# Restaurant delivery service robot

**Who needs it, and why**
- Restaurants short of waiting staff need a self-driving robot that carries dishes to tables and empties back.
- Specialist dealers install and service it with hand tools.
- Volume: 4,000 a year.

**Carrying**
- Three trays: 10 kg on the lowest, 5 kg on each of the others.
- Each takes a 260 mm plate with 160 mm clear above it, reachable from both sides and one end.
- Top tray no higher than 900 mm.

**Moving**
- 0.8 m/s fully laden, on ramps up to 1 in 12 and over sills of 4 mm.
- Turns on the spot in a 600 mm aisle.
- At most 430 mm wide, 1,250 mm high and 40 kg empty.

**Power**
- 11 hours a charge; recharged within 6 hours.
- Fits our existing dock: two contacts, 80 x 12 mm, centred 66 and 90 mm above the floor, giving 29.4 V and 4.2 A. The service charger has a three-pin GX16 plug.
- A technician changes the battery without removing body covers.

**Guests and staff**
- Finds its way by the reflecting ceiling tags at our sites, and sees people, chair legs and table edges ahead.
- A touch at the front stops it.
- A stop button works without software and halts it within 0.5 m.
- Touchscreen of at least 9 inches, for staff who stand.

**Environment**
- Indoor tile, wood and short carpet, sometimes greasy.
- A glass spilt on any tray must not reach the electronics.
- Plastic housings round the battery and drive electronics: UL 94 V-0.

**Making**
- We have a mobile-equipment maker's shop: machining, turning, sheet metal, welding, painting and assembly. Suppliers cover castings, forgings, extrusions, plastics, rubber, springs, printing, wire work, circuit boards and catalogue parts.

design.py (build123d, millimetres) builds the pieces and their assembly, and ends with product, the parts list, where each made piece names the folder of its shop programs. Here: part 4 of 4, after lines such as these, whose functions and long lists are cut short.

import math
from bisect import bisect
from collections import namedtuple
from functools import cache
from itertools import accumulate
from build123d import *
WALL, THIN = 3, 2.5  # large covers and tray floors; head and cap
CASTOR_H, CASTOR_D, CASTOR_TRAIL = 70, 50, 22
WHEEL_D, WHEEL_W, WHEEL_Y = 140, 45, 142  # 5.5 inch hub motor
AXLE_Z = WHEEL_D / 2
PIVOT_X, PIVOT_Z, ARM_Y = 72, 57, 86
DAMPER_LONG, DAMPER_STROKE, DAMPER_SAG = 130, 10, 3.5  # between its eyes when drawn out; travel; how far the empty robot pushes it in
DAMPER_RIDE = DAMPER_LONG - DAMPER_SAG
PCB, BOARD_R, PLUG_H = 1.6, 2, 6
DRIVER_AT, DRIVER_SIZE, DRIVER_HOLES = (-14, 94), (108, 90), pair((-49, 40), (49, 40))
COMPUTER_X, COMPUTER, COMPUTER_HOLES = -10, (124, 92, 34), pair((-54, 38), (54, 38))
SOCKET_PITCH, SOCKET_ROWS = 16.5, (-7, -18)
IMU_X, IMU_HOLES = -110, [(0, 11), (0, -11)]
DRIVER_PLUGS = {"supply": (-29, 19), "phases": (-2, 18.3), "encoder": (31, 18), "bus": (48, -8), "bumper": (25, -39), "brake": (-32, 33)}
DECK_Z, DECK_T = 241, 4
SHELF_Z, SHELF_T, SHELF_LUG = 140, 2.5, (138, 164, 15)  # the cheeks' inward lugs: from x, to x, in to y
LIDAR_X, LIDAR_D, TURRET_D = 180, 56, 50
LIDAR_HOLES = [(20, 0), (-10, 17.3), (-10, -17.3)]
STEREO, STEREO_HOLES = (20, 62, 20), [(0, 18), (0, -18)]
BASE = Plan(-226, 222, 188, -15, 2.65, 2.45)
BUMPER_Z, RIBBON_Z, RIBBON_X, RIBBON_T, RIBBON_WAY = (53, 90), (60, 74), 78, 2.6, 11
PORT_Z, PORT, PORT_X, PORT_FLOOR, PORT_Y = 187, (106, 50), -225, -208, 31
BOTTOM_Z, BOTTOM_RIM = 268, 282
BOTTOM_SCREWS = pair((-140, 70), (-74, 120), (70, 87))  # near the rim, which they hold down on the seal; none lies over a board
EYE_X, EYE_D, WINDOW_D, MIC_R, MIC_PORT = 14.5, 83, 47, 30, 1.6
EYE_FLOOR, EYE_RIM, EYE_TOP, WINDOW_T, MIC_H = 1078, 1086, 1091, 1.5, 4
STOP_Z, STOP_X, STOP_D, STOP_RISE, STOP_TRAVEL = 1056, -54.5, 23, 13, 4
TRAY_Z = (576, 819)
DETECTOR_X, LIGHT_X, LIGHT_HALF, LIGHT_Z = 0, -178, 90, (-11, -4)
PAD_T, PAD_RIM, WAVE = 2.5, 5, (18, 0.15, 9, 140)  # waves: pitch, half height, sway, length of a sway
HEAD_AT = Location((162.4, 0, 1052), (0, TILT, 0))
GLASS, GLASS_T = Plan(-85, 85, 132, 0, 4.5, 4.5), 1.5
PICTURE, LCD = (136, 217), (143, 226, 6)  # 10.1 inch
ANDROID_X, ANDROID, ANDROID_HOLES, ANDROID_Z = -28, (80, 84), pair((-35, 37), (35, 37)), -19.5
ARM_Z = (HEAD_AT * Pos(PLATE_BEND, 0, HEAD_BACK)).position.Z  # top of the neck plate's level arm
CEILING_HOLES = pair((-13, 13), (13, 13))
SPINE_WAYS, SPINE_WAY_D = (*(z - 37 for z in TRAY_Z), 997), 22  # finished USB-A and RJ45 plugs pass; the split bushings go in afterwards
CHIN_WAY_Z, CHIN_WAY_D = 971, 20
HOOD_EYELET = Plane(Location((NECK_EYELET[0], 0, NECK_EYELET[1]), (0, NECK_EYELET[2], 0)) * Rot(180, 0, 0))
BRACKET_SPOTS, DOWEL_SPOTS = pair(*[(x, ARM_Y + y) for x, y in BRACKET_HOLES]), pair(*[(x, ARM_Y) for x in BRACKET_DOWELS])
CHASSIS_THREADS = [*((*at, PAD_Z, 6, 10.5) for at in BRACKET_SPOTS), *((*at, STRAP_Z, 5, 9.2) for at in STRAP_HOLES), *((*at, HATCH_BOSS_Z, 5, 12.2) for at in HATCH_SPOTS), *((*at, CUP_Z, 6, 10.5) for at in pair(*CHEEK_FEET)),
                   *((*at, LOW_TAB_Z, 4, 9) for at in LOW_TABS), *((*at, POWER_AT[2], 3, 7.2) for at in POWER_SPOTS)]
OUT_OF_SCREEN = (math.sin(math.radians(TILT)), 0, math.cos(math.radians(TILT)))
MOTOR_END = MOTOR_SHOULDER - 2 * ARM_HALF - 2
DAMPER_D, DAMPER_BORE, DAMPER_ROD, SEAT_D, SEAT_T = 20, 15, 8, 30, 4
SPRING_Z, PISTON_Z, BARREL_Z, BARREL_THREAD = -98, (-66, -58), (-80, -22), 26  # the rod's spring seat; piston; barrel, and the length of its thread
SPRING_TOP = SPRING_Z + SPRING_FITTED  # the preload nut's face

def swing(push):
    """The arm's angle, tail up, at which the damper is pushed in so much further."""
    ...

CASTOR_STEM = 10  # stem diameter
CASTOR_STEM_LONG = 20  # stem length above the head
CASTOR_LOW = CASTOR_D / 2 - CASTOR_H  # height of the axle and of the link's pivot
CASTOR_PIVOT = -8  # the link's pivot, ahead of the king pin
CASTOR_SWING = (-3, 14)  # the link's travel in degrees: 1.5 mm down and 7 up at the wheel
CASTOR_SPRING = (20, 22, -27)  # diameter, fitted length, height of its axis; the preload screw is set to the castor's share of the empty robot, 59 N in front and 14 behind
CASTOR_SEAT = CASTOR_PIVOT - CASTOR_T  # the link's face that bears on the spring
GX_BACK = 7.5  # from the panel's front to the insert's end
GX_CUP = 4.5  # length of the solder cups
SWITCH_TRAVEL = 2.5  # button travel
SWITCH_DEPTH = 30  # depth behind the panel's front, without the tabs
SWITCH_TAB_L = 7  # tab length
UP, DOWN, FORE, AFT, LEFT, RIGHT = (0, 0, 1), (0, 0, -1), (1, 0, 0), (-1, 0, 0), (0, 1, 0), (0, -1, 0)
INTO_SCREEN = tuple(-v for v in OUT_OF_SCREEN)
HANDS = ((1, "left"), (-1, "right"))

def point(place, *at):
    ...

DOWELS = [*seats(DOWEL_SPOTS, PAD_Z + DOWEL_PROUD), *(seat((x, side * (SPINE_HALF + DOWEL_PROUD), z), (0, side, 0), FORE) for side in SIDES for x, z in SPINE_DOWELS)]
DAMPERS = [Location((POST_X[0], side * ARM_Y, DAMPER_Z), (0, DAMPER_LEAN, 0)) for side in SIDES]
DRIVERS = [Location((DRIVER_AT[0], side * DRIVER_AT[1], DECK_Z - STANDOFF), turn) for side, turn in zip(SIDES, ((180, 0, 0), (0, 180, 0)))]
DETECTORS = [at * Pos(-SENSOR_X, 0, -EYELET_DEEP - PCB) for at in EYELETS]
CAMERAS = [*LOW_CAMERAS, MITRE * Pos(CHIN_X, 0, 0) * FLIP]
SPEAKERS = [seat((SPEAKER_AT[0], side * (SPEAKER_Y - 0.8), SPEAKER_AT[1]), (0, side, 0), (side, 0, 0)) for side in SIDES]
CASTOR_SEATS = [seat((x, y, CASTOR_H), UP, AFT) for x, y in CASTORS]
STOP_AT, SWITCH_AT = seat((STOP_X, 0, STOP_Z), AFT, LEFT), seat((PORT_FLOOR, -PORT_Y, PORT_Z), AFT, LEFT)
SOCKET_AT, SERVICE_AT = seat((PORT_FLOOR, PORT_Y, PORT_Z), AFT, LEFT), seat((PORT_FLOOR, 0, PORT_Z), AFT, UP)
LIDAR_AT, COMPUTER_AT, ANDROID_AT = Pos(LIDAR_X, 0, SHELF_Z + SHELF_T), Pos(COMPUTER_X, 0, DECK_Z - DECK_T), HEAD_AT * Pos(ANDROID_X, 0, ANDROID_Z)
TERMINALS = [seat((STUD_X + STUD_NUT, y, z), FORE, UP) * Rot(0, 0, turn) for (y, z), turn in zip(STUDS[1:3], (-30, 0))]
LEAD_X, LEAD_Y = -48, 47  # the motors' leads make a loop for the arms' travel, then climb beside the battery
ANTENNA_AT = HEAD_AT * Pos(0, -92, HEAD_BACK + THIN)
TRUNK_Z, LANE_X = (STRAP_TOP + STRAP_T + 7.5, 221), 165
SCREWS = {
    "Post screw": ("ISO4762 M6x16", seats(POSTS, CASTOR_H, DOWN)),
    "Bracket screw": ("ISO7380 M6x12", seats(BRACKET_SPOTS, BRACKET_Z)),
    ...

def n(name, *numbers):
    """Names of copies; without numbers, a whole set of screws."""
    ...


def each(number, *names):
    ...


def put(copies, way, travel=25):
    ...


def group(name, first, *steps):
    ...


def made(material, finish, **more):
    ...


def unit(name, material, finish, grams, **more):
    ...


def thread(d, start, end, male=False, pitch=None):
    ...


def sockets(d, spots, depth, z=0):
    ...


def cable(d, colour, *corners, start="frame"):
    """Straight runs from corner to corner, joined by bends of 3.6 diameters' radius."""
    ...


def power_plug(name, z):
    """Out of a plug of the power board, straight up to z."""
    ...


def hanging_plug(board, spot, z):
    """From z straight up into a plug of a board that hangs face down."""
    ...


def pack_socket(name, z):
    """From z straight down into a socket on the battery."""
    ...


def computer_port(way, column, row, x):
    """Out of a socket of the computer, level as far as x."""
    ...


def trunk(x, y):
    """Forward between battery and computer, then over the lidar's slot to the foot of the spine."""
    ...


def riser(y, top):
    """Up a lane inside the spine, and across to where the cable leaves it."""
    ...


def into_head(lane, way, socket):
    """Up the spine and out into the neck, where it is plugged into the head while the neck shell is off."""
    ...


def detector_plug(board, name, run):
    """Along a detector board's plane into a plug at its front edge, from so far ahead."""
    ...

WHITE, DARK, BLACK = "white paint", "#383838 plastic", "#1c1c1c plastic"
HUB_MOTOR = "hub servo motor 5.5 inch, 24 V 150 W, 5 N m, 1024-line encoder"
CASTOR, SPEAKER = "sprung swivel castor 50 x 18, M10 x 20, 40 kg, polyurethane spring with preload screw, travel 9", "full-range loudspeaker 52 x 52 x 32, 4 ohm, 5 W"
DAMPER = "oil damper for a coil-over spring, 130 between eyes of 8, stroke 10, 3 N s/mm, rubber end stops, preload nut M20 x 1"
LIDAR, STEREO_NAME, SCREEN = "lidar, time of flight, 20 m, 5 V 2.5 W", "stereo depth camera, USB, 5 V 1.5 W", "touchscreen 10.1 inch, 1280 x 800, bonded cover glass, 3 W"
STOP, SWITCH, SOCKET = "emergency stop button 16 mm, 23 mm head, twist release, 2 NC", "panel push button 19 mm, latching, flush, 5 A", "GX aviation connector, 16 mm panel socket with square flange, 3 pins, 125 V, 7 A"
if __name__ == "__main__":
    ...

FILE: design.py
    MADE = {
        "Chassis": made("aluminium A380", "#3a3a3a paint", threads=[thread(d, (x, y, top), (x, y, top - depth)) for x, y, top, d, depth in CHASSIS_THREADS]),
        "Post": made("mild steel S235", "zinc steel"),
        "Drive bracket": made("mild steel S235", "zinc steel"),
        "Swing arm": made("aluminium A380", "aluminium"),
        "Axle cap": made("structural steel S355", "zinc steel"),
        "Battery hatch": made("steel DC01", "zinc steel"),
        "Pivot pin": made("stainless steel 303", "stainless steel"),
        "Spring": made("spring steel", "blackened steel"),
        "Battery pad": made("foam", "black rubber"),
        "Battery strap": made("steel DC01", "zinc steel"),
        "Left cheek": made("mild steel S235", "zinc steel"),
        "Right cheek": made("mild steel S235", "zinc steel"),
        "Sensor shelf": made("steel DC01", "black paint"),
        "Deck": made("mild steel S235", "zinc steel"),
        "Spine": made("aluminium 6063-T6", "aluminium"),
        "Tray arm": made("steel DC01", "zinc steel"),
        "Tray beam": made("aluminium 6061-T6", "aluminium"),
        "Neck plate": made("mild steel S235", "zinc steel"),
        "Charging contact": made("brass C260", "nickel"),
        "Bumper": made("rubber EPDM", "#303030 rubber"),
        "Port flap": made("silicone", "#e4e4e4 rubber"),
        "Tray pad": made("silicone", "#353535 rubber"),
        "Diffuser": made("PC", "#dfe8f0 plastic"),
        "Camera window": made("PC", "#2c2c2c plastic"),
        "Detector eyelet": made("PC", BLACK),
        "Contact carrier": made("ABS V0", DARK),
        **{name: made("FR4", "green") for name in ("Power board", "Driver board", "Detector board")},
        # The covers of the base are the fire enclosure round battery and boards
        **{name: made("ABS V0", WHITE) for name in ("Front panel", "Left panel", "Right panel", "Rear panel", "Shoulder")},
        "Bottom tray": made("ABS V0", DARK),
        "Fascia": made("ABS V0", BLACK),
        **{name: made("ABS", WHITE) for name in ("Column front", "Column rear", "Neck shell", "Neck cap", "Head back", "Head bezel")},
        **{name: made("ABS", DARK) for name in ("Tray top", "Tray bowl", "Camera surround")},
    }
    BOUGHT = {
        "Castor head": unit(CASTOR, "zinc steel", "zinc steel", 40, threads=[thread(CASTOR_STEM, (0, 0, 0), (0, 0, CASTOR_STEM_LONG), True)]),
        "Castor fork": unit(CASTOR, "zinc steel", "zinc steel", 85),
        "Castor link": unit(CASTOR, "zinc steel", "zinc steel", 42),
        "Castor spring": unit(CASTOR, "polyurethane rubber", "orange rubber", 7.5),
        "Castor wheel": unit(CASTOR, "rubber", "grey", 32),
        "Damper body": unit(DAMPER, "aluminium", "black paint", 50, threads=[thread(DAMPER_D, (0, 0, BARREL_Z[1]), (0, 0, BARREL_Z[1] - BARREL_THREAD), True, 1)]),
        "Damper rod": unit(DAMPER, "steel", "steel", 75),
        "Preload nut": unit(DAMPER, "aluminium", "aluminium", 4, threads=[thread(DAMPER_D, (0, 0, SPRING_TOP), (0, 0, SPRING_TOP + SEAT_T), pitch=1)]),
        "Upper damper pin": unit("headed hinge pin 8 x 35 with a groove for an E-clip", "steel C45", "zinc steel", 15),
        "Lower damper pin": unit("headed hinge pin 8 x 43 with a groove for an E-clip", "steel C45", "zinc steel", 18),
        "Pivot bush": unit("flanged plain bush 10 x 12 x 10, flange 18, plastic", "filled pa6 with solid lubricant", "dark grey plastic", 0.71),
        "Dowel": unit("slotted spring pin ISO 8752 4 x 16, heavy duty, 11.24 kN", "spring steel", "oiled spring steel", 0.933),
        "Tray seal": unit("self-adhesive sealing tape 5 x 5, closed-cell EPDM foam", "foam", "black rubber", 4),
        "Infrared ring": unit("ring of eight infrared LEDs, 850 nm, 120 degrees, self-adhesive, 5 V 1 W", "FR4", "black plastic", 4),
        "Motor axle": unit(HUB_MOTOR, "steel", "steel", 310),
        "Motor stator": unit(HUB_MOTOR, "laminated silicon steel", "steel", 615),
        "Motor windings": unit(HUB_MOTOR, "copper", "copper", 260),
        "Encoder reader": unit(HUB_MOTOR, "FR4", "green", 10),
        "Motor bearing inner ring": unit(HUB_MOTOR, "bearing steel", "steel", 24),
        "Motor bearing outer ring": unit(HUB_MOTOR, "bearing steel", "steel", 44),
        "Encoder ring": unit(HUB_MOTOR, "bonded ferrite", "black plastic", 8),
        "Motor magnets": unit(HUB_MOTOR, "steel ring with neodymium magnets", "nickel", 315),
        "Motor shell": unit(HUB_MOTOR, "aluminium", "black paint", 210),
        "Motor cover": unit(HUB_MOTOR, "aluminium", "black paint", 90),
        "Tyre": unit(HUB_MOTOR, "rubber", "black rubber", 290),
        "Battery": unit("lithium-ion pack 7S8P, 25.9 V 20.8 Ah, with protection board, fuse, thermistor, CAN gauge and sockets for both leads", "cells in a plastic case", "#2458a8 plastic", 3500),
        "Lidar base": unit(LIDAR, "aluminium", "black paint", 110, threads=sockets(3, LIDAR_HOLES, 7)),
        "Lidar turret": unit(LIDAR, "PC", "#141820 plastic", 70),
        "Stereo camera": unit(STEREO_NAME, "aluminium", "#2a2a2a paint", 50, threads=sockets(3, STEREO_HOLES, 7)),
        "Stereo camera glass": unit(STEREO_NAME, "glass", "#40485a plastic", 3),
        "Navigation computer": unit("fanless Linux computer with CAN, USB, Ethernet and audio amplifier, 12 V 10 W", "aluminium", "black paint", 520, threads=sockets(4, COMPUTER_HOLES, -8)),
        "Inertial unit": unit("inertial sensor, six axes, 5 V 0.2 W", "aluminium", "#b03028 paint", 16, threads=sockets(3, IMU_HOLES, -7)),
        "Bumper switch": unit("ribbon pressure switch 14 x 2.5, self-adhesive, 24 V 1 A", "rubber", "yellow rubber", 27),
        "Speaker frame": unit(SPEAKER, "zinc steel", "zinc steel", 67),
        "Speaker magnet": unit(SPEAKER, "hard ferrite", "black ferrite", 37),
        "Speaker cone": unit(SPEAKER, "paper", "black paper", 1.4, flexible=True),
        "Speaker terminals": unit(SPEAKER, "tinned brass on fibre board", "tin", 0.4),
        "Ring terminal": unit("insulated ring lug for M3, 1 mm2, 10 A", "tinned copper", "red plastic", 0.6),
        "Main switch": unit(SWITCH, "stainless steel 304", "stainless steel", 21.6, threads=[thread(19, (0, 0, 0), (0, 0, -16), True, 1)]),
        "Main switch button": unit(SWITCH, "stainless steel 304", "stainless steel", 3.6),
        "Main switch nut": unit(SWITCH, "nickel brass", "nickel", 4.2, threads=[thread(19, (0, 0, -2), (0, 0, -5), pitch=1)]),
        "Charging socket": unit(SOCKET, "zinc alloy, nickel plated", "nickel", 14),
        "Charging socket insert": unit(SOCKET, "phenolic", "black plastic", 1.2),
        "Charging socket pins": unit(SOCKET, "brass, silver plated", "brass", 1.36),
        "Service port": unit("USB-A panel socket with lead, screws 28 apart", "PVC", "black plastic", 12, threads=sockets(3, [(14, 0), (-14, 0)], -8, -THIN)),
        "Hole plug": unit("silicone sealing plug for a bore of 10 to 10.6, head 13", "silicone", "#383838 rubber", 0.5),
        "Grommet": unit("split cable bushing of rubber, hole 22, bore 18, wall 8", "rubber", "black rubber", 2),
        "Chin grommet": unit("split cable bushing of rubber, hole 20, bore 16, wall 5", "rubber", "black rubber", 1.3),
        "Cable clamp": unit("self-adhesive cable clamp with a latching arm, window 26 x 11", "PA6", "white plastic", 1.6),
        "Light bar": unit("side-emitting LED bar 140 x 8, self-adhesive, 5 V 0.6 W", "FR4", "white plastic", 4),
        "Ceiling camera": unit("infrared camera module, 120 degrees, USB, 5 V 1 W", "aluminium", "black paint", 40, threads=sockets(3, CEILING_HOLES, 8)),
        "Microphone ring": unit("ring array of six microphones, USB, 5 V 0.3 W", "FR4", "green", 9),
        "Stop button body": unit(STOP, "PA6", "black plastic", 10, threads=[thread(16, (0, 0, -9.5), (0, 0, -0.5), True, 1)]),
        "Stop button head": unit(STOP, "PA6", "red plastic", 4),
        "Stop button nut": unit(STOP, "PA6", "grey plastic", 1.5, threads=[thread(16, (0, 0, -THIN - 4), (0, 0, -THIN), pitch=1)]),
        "Android board": unit("Android single-board computer with Wi-Fi and heat sink, 12 V 4 W", "FR4", "green", 70),
        "Antenna": unit("Wi-Fi foil antenna 2.4 GHz, self-adhesive", "polyimide", "black plastic", 1),
        "Touchscreen glass": unit(SCREEN, "glass", "#303030 plastic", 50),
        "Touchscreen picture": unit(SCREEN, "liquid crystal cell", "#3a78a8 plastic", 110),
        "Touchscreen panel": unit(SCREEN, "steel", "steel", 260),
        **{name: {"bought": size} for name, size in (("Castor nut", "ISO7040 M10"), ("Contact nut", "ISO4032 M3"), ("Pivot clip", "DIN6799 8"), ("Damper clip", "DIN6799 6"), ("Standoff", "STANDOFF M3x8"), ("Contact stud", "STUD M3x20"))},
        **{name: {"bought": standard} for name, (standard, _) in SCREWS.items()},
    }

    bodies, joints, stops, loops, springs, drives, drive_steps = {"frame": ["Chassis-1"]}, [], [], [], [], [], []
    plugs = n("Hole plug", *range(1, len(BOTTOM_SCREWS) + 1))
    joins = [["Bumper-1", "Front panel-1", "glue"], ["Bumper switch-1", "Front panel-1", "glue"], ["Port flap-1", "Rear panel-1", "snap"], ["Charging socket insert-1", "Charging socket-1", "crimp"], ["Camera window-1", "Camera surround-1", "glue"],
             ["Touchscreen glass-1", "Head bezel-1", "glue"], ["Antenna-1", "Head back-1", "glue"], ["Detector eyelet-3", "Neck shell-1", "glue"], ["Battery pad-1", "Battery hatch-1", "glue"], ["Battery pad-2", "Battery strap-1", "glue"],
             *([stud, f"Charging contact-{k // 2 + 1}", "press"] for k, stud in enumerate(n("Contact stud", 1, 2, 3, 4))),
             *([standoff, "Deck-1", "press"] for standoff in n("Standoff", *range(1, 9))), *([grommet, "Spine-1", "snap"] for grommet in (*n("Grommet", 1, 2, 3), "Chin grommet-1")),
             *([clamp, "Battery strap-1", "glue"] for clamp in n("Cable clamp", 1, 2)), ["Tray seal-1", "Shoulder-1", "glue"], ["Infrared ring-1", "Neck cap-1", "glue"],
             *([f"Dowel-{k}", "Chassis-1" if k <= len(DOWEL_SPOTS) else "Spine-1", "press"] for k in range(1, len(DOWELS) + 1)),
             *([plug, "Bottom tray-1", "press"] for plug in plugs)]
    for k, (side, hand) in enumerate(HANDS, 1):
        out, inward = (0, side, 0), (0, -side, 0)
        stator = each(k, "Motor axle", "Motor stator", "Motor windings", "Encoder reader") + n("Motor bearing inner ring", 2 * k - 1, 2 * k)
        rotor = each(k, "Motor shell", "Motor cover", "Motor magnets", "Encoder ring", "Tyre") + n("Motor bearing outer ring", 2 * k - 1, 2 * k)
        clamp_screws = n("Clamp screw", 2 * k - 1, 2 * k)
        damper, rod, travel = f"{hand} damper", f"{hand} damper rod", (-DAMPER_SAG, DAMPER_STROKE - DAMPER_SAG)
        along = [round(v, 5) for v in Plane(DAMPERS[k - 1]).z_dir]
        bodies[f"{hand} arm"] = each(k, "Swing arm", "Axle cap", "Lower damper pin") + n("Damper clip", k + 2) + n("Pivot bush", 2 * k - 1, 2 * k) + clamp_screws + stator
        bodies[f"{hand} wheel"], bodies[damper], bodies[rod] = rotor, each(k, "Damper body", "Preload nut"), each(k, "Damper rod")
        joints += [{"name": f"{hand} suspension", "type": "hinge", "on": "frame", "moves": f"{hand} arm", "at": [PIVOT_X, side * ARM_Y, PIVOT_Z], "axis": LEFT, "range": [swing(push) for push in travel]},
                   {"name": f"{hand} wheel", "type": "hinge", "on": f"{hand} arm", "moves": f"{hand} wheel", "at": [0, side * WHEEL_Y, AXLE_Z], "axis": LEFT},
                   {"name": f"{hand} damper eye", "type": "hinge", "on": "frame", "moves": damper, "at": point(DAMPERS[k - 1]), "axis": LEFT},
                   {"name": f"{hand} damper stroke", "type": "slide", "on": damper, "moves": rod, "at": point(DAMPERS[k - 1], 0, 0, PISTON_Z[0]), "axis": along, "range": list(travel)}]
        loops.append({"between": [rod, f"{hand} arm"], "at": point(DAMPERS[k - 1], 0, 0, -DAMPER_RIDE), "axis": LEFT})
        stops += [{"joint": joint, "at": at, "between": each(k, "Damper rod", "Damper body")} for push in travel for joint, at in ((f"{hand} suspension", swing(push)), (f"{hand} damper stroke", push))]
        springs.append({"copy": f"Spring-{k}", "from": [rod, point(DAMPERS[k - 1], 0, 0, SPRING_Z)], "to": [damper, point(DAMPERS[k - 1], 0, 0, SPRING_TOP)]})
        drives.append({"joint": f"{hand} wheel", "by": each(k, "Motor stator", "Motor magnets"), "rated": 5, "peak": 9, "speed": 655, "brake": False})  # 0.8 m/s
        joins += [*([bush, f"Swing arm-{k}", "press"] for bush in n("Pivot bush", 2 * k - 1, 2 * k)), [f"Motor axle-{k}", f"Swing arm-{k}", "clamp"]]
        drive_steps += [put([f"Drive bracket-{k}"], UP, 60), put(n("Bracket screw", *range(4 * k - 3, 4 * k + 1)), UP),
                        group(f"{hand} strut", each(k, "Damper body", "Damper rod"), put([f"Spring-{k}"], along, 115), put([f"Preload nut-{k}"], along, 55)),
                        group(f"{hand} drive", [f"Swing arm-{k}"], put([f"Pivot bush-{2 * k - 1}"], out), put([f"Pivot bush-{2 * k}"], inward), put([f"@{hand} strut"], UP, 30), put([f"Lower damper pin-{k}"], inward, 50),
                              put([f"Damper clip-{k + 2}"], UP), put(stator + rotor, UP), put([f"Axle cap-{k}"], UP), put(clamp_screws, DOWN, 30)),
                        put([f"@{hand} drive"], UP, 150), put([f"Pivot pin-{k}"], inward, 65), put([f"Pivot clip-{k}"], UP), put([f"Upper damper pin-{k}"], inward, 45), put([f"Damper clip-{k}"], UP)]
    for k, at in enumerate(CASTOR_SEATS, 1):
        fork, link, wheel = (f"castor {part} {k}" for part in ("fork", "link", "wheel"))
        bodies[fork], bodies[link], bodies[wheel] = each(k, "Castor fork"), each(k, "Castor link"), each(k, "Castor wheel")
        joints += [{"name": f"castor swivel {k}", "type": "hinge", "on": "frame", "moves": fork, "at": point(at), "axis": UP},
                   {"name": link, "type": "hinge", "on": fork, "moves": link, "at": point(at, CASTOR_PIVOT, 0, CASTOR_LOW), "axis": LEFT, "range": list(CASTOR_SWING)},
                   {"name": wheel, "type": "hinge", "on": link, "moves": wheel, "at": point(at, CASTOR_TRAIL, 0, CASTOR_LOW), "axis": LEFT}]
        stops += [{"joint": link, "at": end, "between": each(k, "Castor link", "Castor fork")} for end in CASTOR_SWING]
        springs.append({"copy": f"Castor spring-{k}", "from": [link, point(at, CASTOR_SEAT, 0, CASTOR_SPRING[2])], "to": [fork, point(at, CASTOR_SEAT - CASTOR_SPRING[1], 0, CASTOR_SPRING[2])]})
    bodies["stop button"], bodies["main switch"] = ["Stop button head-1"], ["Main switch button-1"]
    # The stop button latches and is released by a twist; only its stroke is a joint
    joints += [{"name": "stop button", "type": "slide", "on": "frame", "moves": "stop button", "at": [STOP_X, 0, STOP_Z], "axis": FORE, "range": [0, STOP_TRAVEL]},
               {"name": "main switch", "type": "slide", "on": "frame", "moves": "main switch", "at": [PORT_FLOOR, -PORT_Y, PORT_Z], "axis": FORE, "range": [0, SWITCH_TRAVEL]}]
    tray_steps = []
    for k in (1, 2):
        joins += [[f"Diffuser-{k}", f"Tray bowl-{k}", "glue"], [f"Detector eyelet-{k}", f"Tray bowl-{k}", "glue"], [f"Light bar-{k}", f"Tray top-{k}", "glue"], [f"Tray pad-{k}", f"Tray top-{k}", "rests"]]
        tray_steps += [put(n("Tray beam", 2 * k - 1, 2 * k), UP), put(n("Beam screw", *range(4 * k - 3, 4 * k + 1)), DOWN),
                       group(f"tray top {k}", [f"Tray top-{k}"], put([f"Light bar-{k}"], DOWN)), put([f"@tray top {k}"], UP, 40), put(n("Tray top screw", *range(4 * k - 3, 4 * k + 1)), DOWN),
                       group(f"bowl {k}", [f"Tray bowl-{k}"], put([f"Diffuser-{k}"], AFT), put([f"Detector eyelet-{k}"], DOWN), put([f"Detector board-{k}"], UP, 60), put(n("Detector screw", 2 * k - 1, 2 * k), UP, 60)),
                       put([f"@bowl {k}"], DOWN, 75), put(n("Bowl screw", *range(6 * k - 5, 6 * k + 1)), DOWN), put(n("Keel screw", 2 * k - 1, 2 * k), DOWN, 60)]

    def slide_in(name, side):
        """A side panel comes in a little behind its place; its tongue then slides behind the front panel. So it comes off with the robot whole."""
        return {"put": [f"@{name}"], "path": [[-7, 0.8 * side, 0], [0, 120 * side, 0]]}

    speaker = [name for name in BOUGHT if name.startswith("Speaker ") and name not in SCREWS]
    order = [
        {"put": ["Chassis-1"]}, put(n("Dowel", 1, 2, 3, 4), UP), put(n("Post", 1, 2, 3, 4), UP), put(n("Post screw"), DOWN, 70),
        *drive_steps,
        *(put(each(k, "Castor head", "Castor fork", "Castor link", "Castor spring", "Castor wheel"), DOWN, 70) for k in (1, 2, 3, 4)), put(n("Castor nut", 1, 2, 3, 4), UP, 35),
        group("strap", ["Battery strap-1"], put(["Battery pad-2"], DOWN, 140)), put(["@strap"], UP, 40), put(n("Strap screw"), UP), put(n("Cable clamp", 1, 2), UP),
        put(["Power board-1"], UP), put(n("Power board screw"), UP), put(["Left cheek-1", "Right cheek-1"], UP), put(n("Cheek screw"), UP),
        group("sensors", ["Sensor shelf-1"], put(each(1, "Lidar base", "Lidar turret"), UP), *(put(each(k, "Stereo camera", "Stereo camera glass"), UP) for k in (1, 2)), put(n("Sensor screw"), DOWN)),
        put(["@sensors"], FORE, 90), put(n("Shelf screw"), UP),
        group("deck", ["Deck-1"], put(n("Standoff", *range(1, 9)), UP), put(n("Driver board", 1, 2), DOWN), put(n("Driver screw"), DOWN), put(["Navigation computer-1", "Inertial unit-1"], DOWN), put(n("Computer screw") + n("Inertial unit screw"), UP)),
        put(["@deck"], UP, 170), put(n("Deck screw"), UP),
        group("spine", ["Spine-1"], put(n("Dowel", *range(5, 11)), LEFT), put(n("Dowel", *range(11, 17)), RIGHT),  # the column's leads are drawn in on the bench, with their plugs on
              put(n("Grommet", 1, 2, 3), AFT), put(["Chin grommet-1"], FORE)),
        put(["@spine"], FORE, 50), put(n("Spine screw", 1, 2, 3, 4), LEFT), put(n("Spine screw", 5, 6, 7, 8), RIGHT),
        group("front panel", ["Front panel-1"], put(["Bumper switch-1"], FORE, 150), put(["Bumper-1"], FORE, 160)), put(["@front panel"], FORE, 160),
        put(n("Front panel screw", 1, 2), UP, 200), put(n("Front panel screw", 3, 4), DOWN, 220),

        group("shoulder", ["Shoulder-1"], put(["Tray seal-1"], UP, 100)), put(["@shoulder"], UP, 790), put(n("Shoulder screw"), UP, 60),
        group("hatch", ["Battery hatch-1"], put(["Battery pad-1"], UP)), put(["Battery-1"], DOWN, 160), put(["@hatch"], DOWN), put(n("Hatch screw"), DOWN),
        put(["Fascia-1"], FORE, 120), put(n("Fascia screw"), FORE, 90),
        group("left panel", ["Left panel-1"], put(each(1, *speaker), RIGHT), put(n("Speaker screw", 1, 2, 3, 4), RIGHT)), slide_in("left panel", 1),
        group("right panel", ["Right panel-1"], put(each(2, *speaker), LEFT), put(n("Speaker screw", 5, 6, 7, 8), LEFT)), slide_in("right panel", -1),
        put(n("Panel screw"), UP, 40),
        *(group(f"contact {k}", [f"Charging contact-{k}"], put(n("Contact stud", 2 * k - 1, 2 * k), AFT)) for k in (1, 2)),
        group("rear panel", ["Rear panel-1"], put(["Contact carrier-1"], AFT), put(["@contact 1"], AFT), put(["@contact 2"], AFT), put(n("Contact nut", 1, 2, 3, 4), FORE), put(n("Ring terminal", 1, 2), FORE), put(n("Contact nut", 5, 6), FORE),
              put(each(1, "Main switch", "Main switch button"), AFT, 60), put(["Main switch nut-1"], FORE, 45), put(each(1, "Charging socket", "Charging socket insert", "Charging socket pins"), AFT, 35), put(n("Socket screw"), AFT),
              put(["Service port-1"], FORE), put(n("Service port screw"), AFT), put(["Port flap-1"], AFT, 30)),
        put(["@rear panel"], AFT, 100), put(n("Rear panel screw"), AFT, 45),
        put(["Bottom tray-1"], UP, 80), put(n("Bottom tray screw"), UP, 45), put(plugs, UP),
        put(n("Tray arm", 1, 2), AFT, 40), put(n("Tray arm screw", *range(1, 9)), LEFT), put(n("Tray arm screw", *range(9, 17)), RIGHT),
        put(["Column front-1"], FORE, 50), put(["Column rear-1"], AFT, 330), put(n("Cover screw", *range(1, 9)), AFT, 60),
        *tray_steps,
        group("neck plate", ["Neck plate-1"], put(["Ceiling camera-1"], UP), put(n("Ceiling camera screw"), DOWN), put(each(3, "Stereo camera", "Stereo camera glass"), INTO_SCREEN), put(n("Chin camera screw"), OUT_OF_SCREEN)),
        put(["@neck plate"], OUT_OF_SCREEN, 40), put(n("Neck plate screw"), OUT_OF_SCREEN),
        group("cap", ["Neck cap-1"], put(["Microphone ring-1", "Infrared ring-1"], UP), put(["Camera surround-1"], UP), put(n("Surround screw"), DOWN), put(["Camera window-1"], UP)), put(["@cap"], UP, 40),
        group("screen", ["Head bezel-1"], put(each(1, "Touchscreen glass", "Touchscreen picture", "Touchscreen panel"), OUT_OF_SCREEN)),
        group("head", ["Head back-1"], put(["Android board-1", "Antenna-1"], OUT_OF_SCREEN), put(n("Android board screw"), OUT_OF_SCREEN), put(["@screen"], OUT_OF_SCREEN), put(n("Bezel screw"), INTO_SCREEN)),
        put(["@head"], OUT_OF_SCREEN, 40), put(n("Head screw"), INTO_SCREEN),
        group("neck", ["Neck shell-1"], put(each(1, "Stop button body", "Stop button head"), AFT, 45), put(["Stop button nut-1"], FORE, 40), put(["Detector eyelet-3"], HOOD_EYELET.z_dir),
              put(["Detector board-3"], -HOOD_EYELET.z_dir, 50), put(n("Detector screw", 5, 6), -HOOD_EYELET.z_dir, 50)),
        put(["@neck"], AFT, 240), put(n("Cover screw", 9, 10, 11, 12), AFT, 75), put(n("Tray pad", 1, 2), UP),
    ]

    # Rails
    #   25.9 V, 11 A at the motors' rated torque and 26 A for seconds: battery, XT60 plug, 25 A fuse on the power board. The latching main switch turns on its MOSFET stage.
    #   25.9 V drives, 2 x 12 A peak (19 A in the phases at 9 N m): through relay K1, 30 A at 30 V DC. A switched 11 ohm path charges the drivers' 1880 uF (21 ms); K1 closes 0.2 s or more later.
    #   12 V, 5 A: step-down converter on the power board. Computer 10 W, its USB loads 9.5, loudspeakers 11 at full volume, Android board 4, screen 3 and K1's coil 0.9 take 3.2 A.
    #   5 V, 1 A: second converter, for the three detector boards and two light bars. Lidar, cameras, infrared ring and inertial unit take 5 V, 1.9 A from the computer's USB.
    #   29.4 V, 4.2 A charging: dock strips or GX16 socket, each behind a diode, so that both are dead until a charger is on them.
    #     The charger's plug bridges the GX16's third pin to ground, which holds K1 and the precharge off.
    # Stop button: two NC contacts, each of which stops the robot without software. The computers stay on.
    #   The first feeds K1's coil and the precharge switch: when it opens, nothing reaches the drivers.
    #   The second feeds RUN in the brake lead to each driver: when it opens, or the power fails, the gate drivers are disabled and a relay shorts the motor's phases.
    #   That stops the laden robot from 0.8 m/s in about 0.3 m and 0.7 s. The relay's coil lives on the lead's FEED, with a capacitor that holds it for 1.2 s without.
    #   So a robot that is switched off or flat brakes to rest and then rolls freely. With the stop pressed it stays braked, until the screen's push key (FREE) cuts FEED; FREE does nothing while RUN is closed.
    #   There is no holding brake: at work the servos hold it, and with the stop pressed it creeps at 0.2 m/s down 5 degrees.
    # Loads and inputs
    #   Each hub motor: 3 x 1.5 mm2 phase lead and 1024-line encoder lead through the hollow axle to the driver board on its side.
    #   Driver boards: XT30 supply lead and brake lead from the power board, CAN lead from the computer. The bumper switch has a lead straight to each driver.
    #     Each measures its three phase currents both ways, to 41 A, and a comparator shuts the gates at 26 A in the supply.
    #   Computer: its lead from the power board also tells it of the stop loop, the voltage behind K1 (a welded contact), the dock and the charger's plug. A CAN lead brings the pack's current, charge and temperature.
    #   Lidar, three stereo cameras, ceiling camera (with the microphone ring and the infrared ring on its hub), inertial unit, service port: USB to the computer. Speakers: its amplifier.
    #   Plate detectors: three-core leads (5 V, ground, serial line) by way of the power board to the computer; each tray's light bar hangs on its detector board.
    #   Head: 12 V lead and Ethernet up the spine, plugged into the Android board from inside the neck; from there the screen's flat cable and the antenna's coax. No fan.
    neck_way = SPINE_WAYS[2]
    cables = [
        # The battery's leads have service loops, 230 and 300 long: the pack comes right out of its bay before they are unplugged from it
        cable(6, "red", *power_plug("battery", 128), (-172, 46, 128), (-172, 46, 203), *pack_socket("power", 203)),
        cable(2.5, "blue", *computer_port(-1, 1, 1, -100), (-100, 52, 212), (-100, 52, 95), (-75, 52, 95), (-75, 52, 193), *pack_socket("gauge", 193)),
        cable(5, "red", *power_plug("left drive", 150), (-118, 76, 165), (-43, 76, 165), *hanging_plug(DRIVERS[0], DRIVER_PLUGS["supply"], 200)),
        cable(5, "red", *power_plug("right drive", 135), (-118, -76, 165), (15, -76, 165), *hanging_plug(DRIVERS[1], DRIVER_PLUGS["supply"], 200)),
        cable(2.8, "yellow", *power_plug("left brake", 120), (-116, 59, 140), (-100, 59, 185), *hanging_plug(DRIVERS[0], DRIVER_PLUGS["brake"], 185)),
        cable(2.8, "yellow", *power_plug("right brake", 115), (-116, -59, 140), (-100, -59, 185), *hanging_plug(DRIVERS[1], DRIVER_PLUGS["brake"], 185)),
        # The rear panel's leads have service loops: it comes off by a hand's width before they are unplugged
        cable(4.5, "red", *power_plug("socket", 225), (-164, PORT_Y, 225), (-164, PORT_Y, PORT_Z), point(SOCKET_AT, 0, 0, -GX_BACK - GX_CUP)),
        cable(2.4, "black", *power_plug("dock", 150), point(TERMINALS[0], 85, 0, 2.2), point(TERMINALS[0], 15, 0, 2.2)),
        cable(2.4, "red", *power_plug("dock", 115), (-172, 24, 115), (-172, 24, 154), point(TERMINALS[1], 64, 0, 2.2), point(TERMINALS[1], 15, 0, 2.2)),
        cable(3, "black", *power_plug("main switch", 125), (-156, -PORT_Y, 150), (-156, -PORT_Y, PORT_Z), point(SWITCH_AT, 0, 0, -SWITCH_DEPTH - SWITCH_TAB_L)),
        cable(4.5, "red", *power_plug("computer", 196), *computer_port(-1, 2, 1, -118)[::-1]),
        cable(3.5, "black", *computer_port(-1, 0, 1, -132), (-132, 12, 128), (-162, 12, 128), (-162, 0, PORT_Z), point(SERVICE_AT, 0, 0, -24)),
        cable(3, "black", *computer_port(-1, 0, 0, IMU_X + 11)),
        cable(3, "blue", *computer_port(1, 1, 1, 68), (68, SOCKET_PITCH, 196), (62, DRIVER_AT[1], 200), *hanging_plug(DRIVERS[0], DRIVER_PLUGS["bus"], 200)),
        cable(3, "blue", *computer_port(-1, -2, 1, -90), (-90, -DRIVER_AT[1], 205), *hanging_plug(DRIVERS[1], DRIVER_PLUGS["bus"], 205)),
        cable(3.5, "black", *computer_port(1, 0, 1, 100), (100, 0, 156), point(LIDAR_AT, -LIDAR_D / 2, 0, 156 - SHELF_Z - SHELF_T)),
        cable(3.5, "black", *computer_port(1, 0, 0, LANE_X), *riser(0, (168, 1, CHIN_WAY_Z)), point(CAMERAS[2], -18, 0, STEREO[2] / 2), point(CAMERAS[2], -STEREO[0] / 2, 0, STEREO[2] / 2)),
        cable(3.5, "black", *computer_port(1, 1, 0, LANE_X), *riser(SOCKET_PITCH, (163, 4.5, neck_way - 2.5)), (130, 4.5, neck_way - 2.5), (90, 44, 1022), (55, 44, ARM_Z + 6), (22, 44, ARM_Z + 6), (22, 17, ARM_Z + 6)),
        cable(1.4, "black", (EYE_X, MIC_R - 4, EYE_FLOOR + 2.3), (EYE_X, 13, EYE_FLOOR + 7), (EYE_X, 13, ARM_Z + 12)),
        cable(1.2, "red", (EYE_X, -21, EYE_FLOOR + 2.2), (EYE_X, -13, EYE_FLOOR + 7), (EYE_X, -13, ARM_Z + 12)),
        cable(4, "blue", *computer_port(1, 2, 0, 70), (100, 22, DECK_Z - 11), (LANE_X, 22, DECK_Z - 11), *into_head(22, 2.5, "data")),
        cable(4, "red", *power_plug("head", 120), (-124, -22, 150), *trunk(-124, -22), *into_head(-22, -2.5, "supply")),
        # The neck shell's leads have service loops: they are plugged in before it slides its last 120 forward
        cable(3.5, "yellow", *power_plug("stop", 140), *trunk(-140, -16), *riser(-16, (163, -4.5, neck_way - 2.5)), (130, -4.5, neck_way - 2.5), (105, -32, 1006),
              (62, -32, 1028), (62, -62, 1036), (104, -62, 1038), (104, -32, 1040), (40, -24, 1046), (-4, -22, 1046), point(STOP_AT, -3, 3.5, -33)),
        cable(3, "grey", *power_plug("detector 3", 140), *trunk(-130, -12), *riser(-12, (162, 0, neck_way - 5)), (122, 0, neck_way - 5),
              (58, 2, 1026), (58, 30, 1036), (100, 26, 1040), (100, -10, 1030), *detector_plug(DETECTORS[2], "bus", 20)),
        cable(0.8, "orange", *(point(HEAD_AT, x, 0, z) for x, z in ((-45, -GLASS_T - LCD[2]), (-45, -11), (ANDROID_X - 35, -11), (ANDROID_X - 35, ANDROID_Z + PCB + 3)))),
        cable(1.2, "grey", point(ANTENNA_AT, 0, 4, 1.2), point(ANTENNA_AT, 0, 26, 1.2), point(ANDROID_AT, 24, -46, 6), point(ANDROID_AT, 16, -30, 4), point(ANDROID_AT, 3, -30, PCB + 1)),
    ]
    for k, (side, hand) in enumerate(HANDS):
        end = side * (WHEEL_Y + MOTOR_END)
        cables += [
            cable(4.4, "black", (0, end, AXLE_Z + 1.3), *((x, side * LEAD_Y, z) for x, z in ((0, AXLE_Z + 1.3), (LEAD_X - 3, AXLE_Z + 1.3), (LEAD_X - 3, 155))), *hanging_plug(DRIVERS[k], DRIVER_PLUGS["phases"], 195), start=f"{hand} arm"),
            cable(2.6, "grey", (0, end, AXLE_Z - 2.2), *((x, side * LEAD_Y, z) for x, z in ((0, AXLE_Z - 2.2), (LEAD_X - 9, AXLE_Z - 2.2), (LEAD_X - 9, 170))), *hanging_plug(DRIVERS[k], DRIVER_PLUGS["encoder"], 195), start=f"{hand} arm"),
            cable(2.2, "yellow", *((x, side * 1.2, z) for x, z in ((BASE.front, sum(RIBBON_Z) / 2), (76, sum(RIBBON_Z) / 2), (76, 105))), (62, side * 58, 150), *hanging_plug(DRIVERS[k], DRIVER_PLUGS["bumper"], 190)),
            cable(3.5, "black", *computer_port(1, 2 * side, 1, 82), (82, side * 52, 152), point(CAMERAS[k], -40, 0, STEREO[2] / 2), point(CAMERAS[k], -STEREO[0] / 2, 0, STEREO[2] / 2)),
            cable(2.5, "black", *computer_port(-1, 2 * side, 0, -100), (-100, side * 140, 228), point(SPEAKERS[k], 0, -38, -19.25), point(SPEAKERS[k], 0, -23, -19.25)),
        ]
    for k, z in enumerate(TRAY_Z):
        lane, way = -4 * (k + 1), SPINE_WAYS[k]
        cables += [  # with slack, so that they are plugged in while the bowl hangs below its place
            cable(3, "grey", *power_plug(f"detector {k + 1}", 130), *trunk(-146 + 8 * k, lane), *riser(lane, (LANE_X - 1, -3.5, way)), (125, -3.5, way), (125, 28, way), (95, 28, way), (95, -10, way), *detector_plug(DETECTORS[k], "bus", 25)),
            cable(2, "white", *detector_plug(DETECTORS[k], "light", 32)[::-1], (65, 10, z - 24), (-100, 16, z - 16), (-162, 16, z - 15), (LIGHT_X + 2, 16, z - WALL - 1)),
        ]

    product = {
        "name": "Three-tray restaurant delivery robot",
        "yearly": 4000,
        "pieces": {**{name: {"folder": name.lower().replace(" ", "_"), **piece} for name, piece in MADE.items()}, **BOUGHT},
        "bodies": bodies, "joins": joins, "joints": joints, "stops": stops, "loops": loops, "springs": springs, "drives": drives, "cables": cables, "order": order,
        "rolls": {"along": FORE, "wheels": [["left wheel", "Tyre-1"], ["right wheel", "Tyre-2"], *([f"castor wheel {k}", f"Castor wheel-{k}"] for k in (1, 2, 3, 4))]},
        "limbs": [{"name": "port flap", "of": "Port flap-1", "box": [[PORT_X - 1, -PORT[0], PORT_Z - PORT[1]], [PORT_X + 5.2, PORT[0], PORT_Z + PORT[1]]], "at": [PORT_X, 0, PORT_Z + PORT[1] / 2], "axis": LEFT, "range": [0, 120]}],
        "tools": [{"on": copy, "at": [-30, 0, z], "payload_kg": kg} for copy, z, kg in (("Bottom tray-1", BOTTOM_Z, 10), ("Tray pad-1", TRAY_Z[0] + PAD_T, 5), ("Tray pad-2", TRAY_Z[1] + PAD_T, 5))],
        "carries": [{"on": [copy], "newtons": newtons} for copy, newtons in (("Bottom tray-1", 98), ("Tray top-1", 49), ("Tray top-2", 49))],
        "show": [{"light": True, "seconds": 0.5}, {"move": {"roll": 700}, "seconds": 2.4}, {"move": {f"castor swivel {k}": 180 for k in (1, 2, 3, 4)}, "seconds": 0.7}, {"move": {"roll": 0}, "seconds": 2.4}],
        "spec": {"size": [468, 384, 1111], "grams": 34000, "volts": 25.9, "watts": 35, "run_hours": 11},
    }
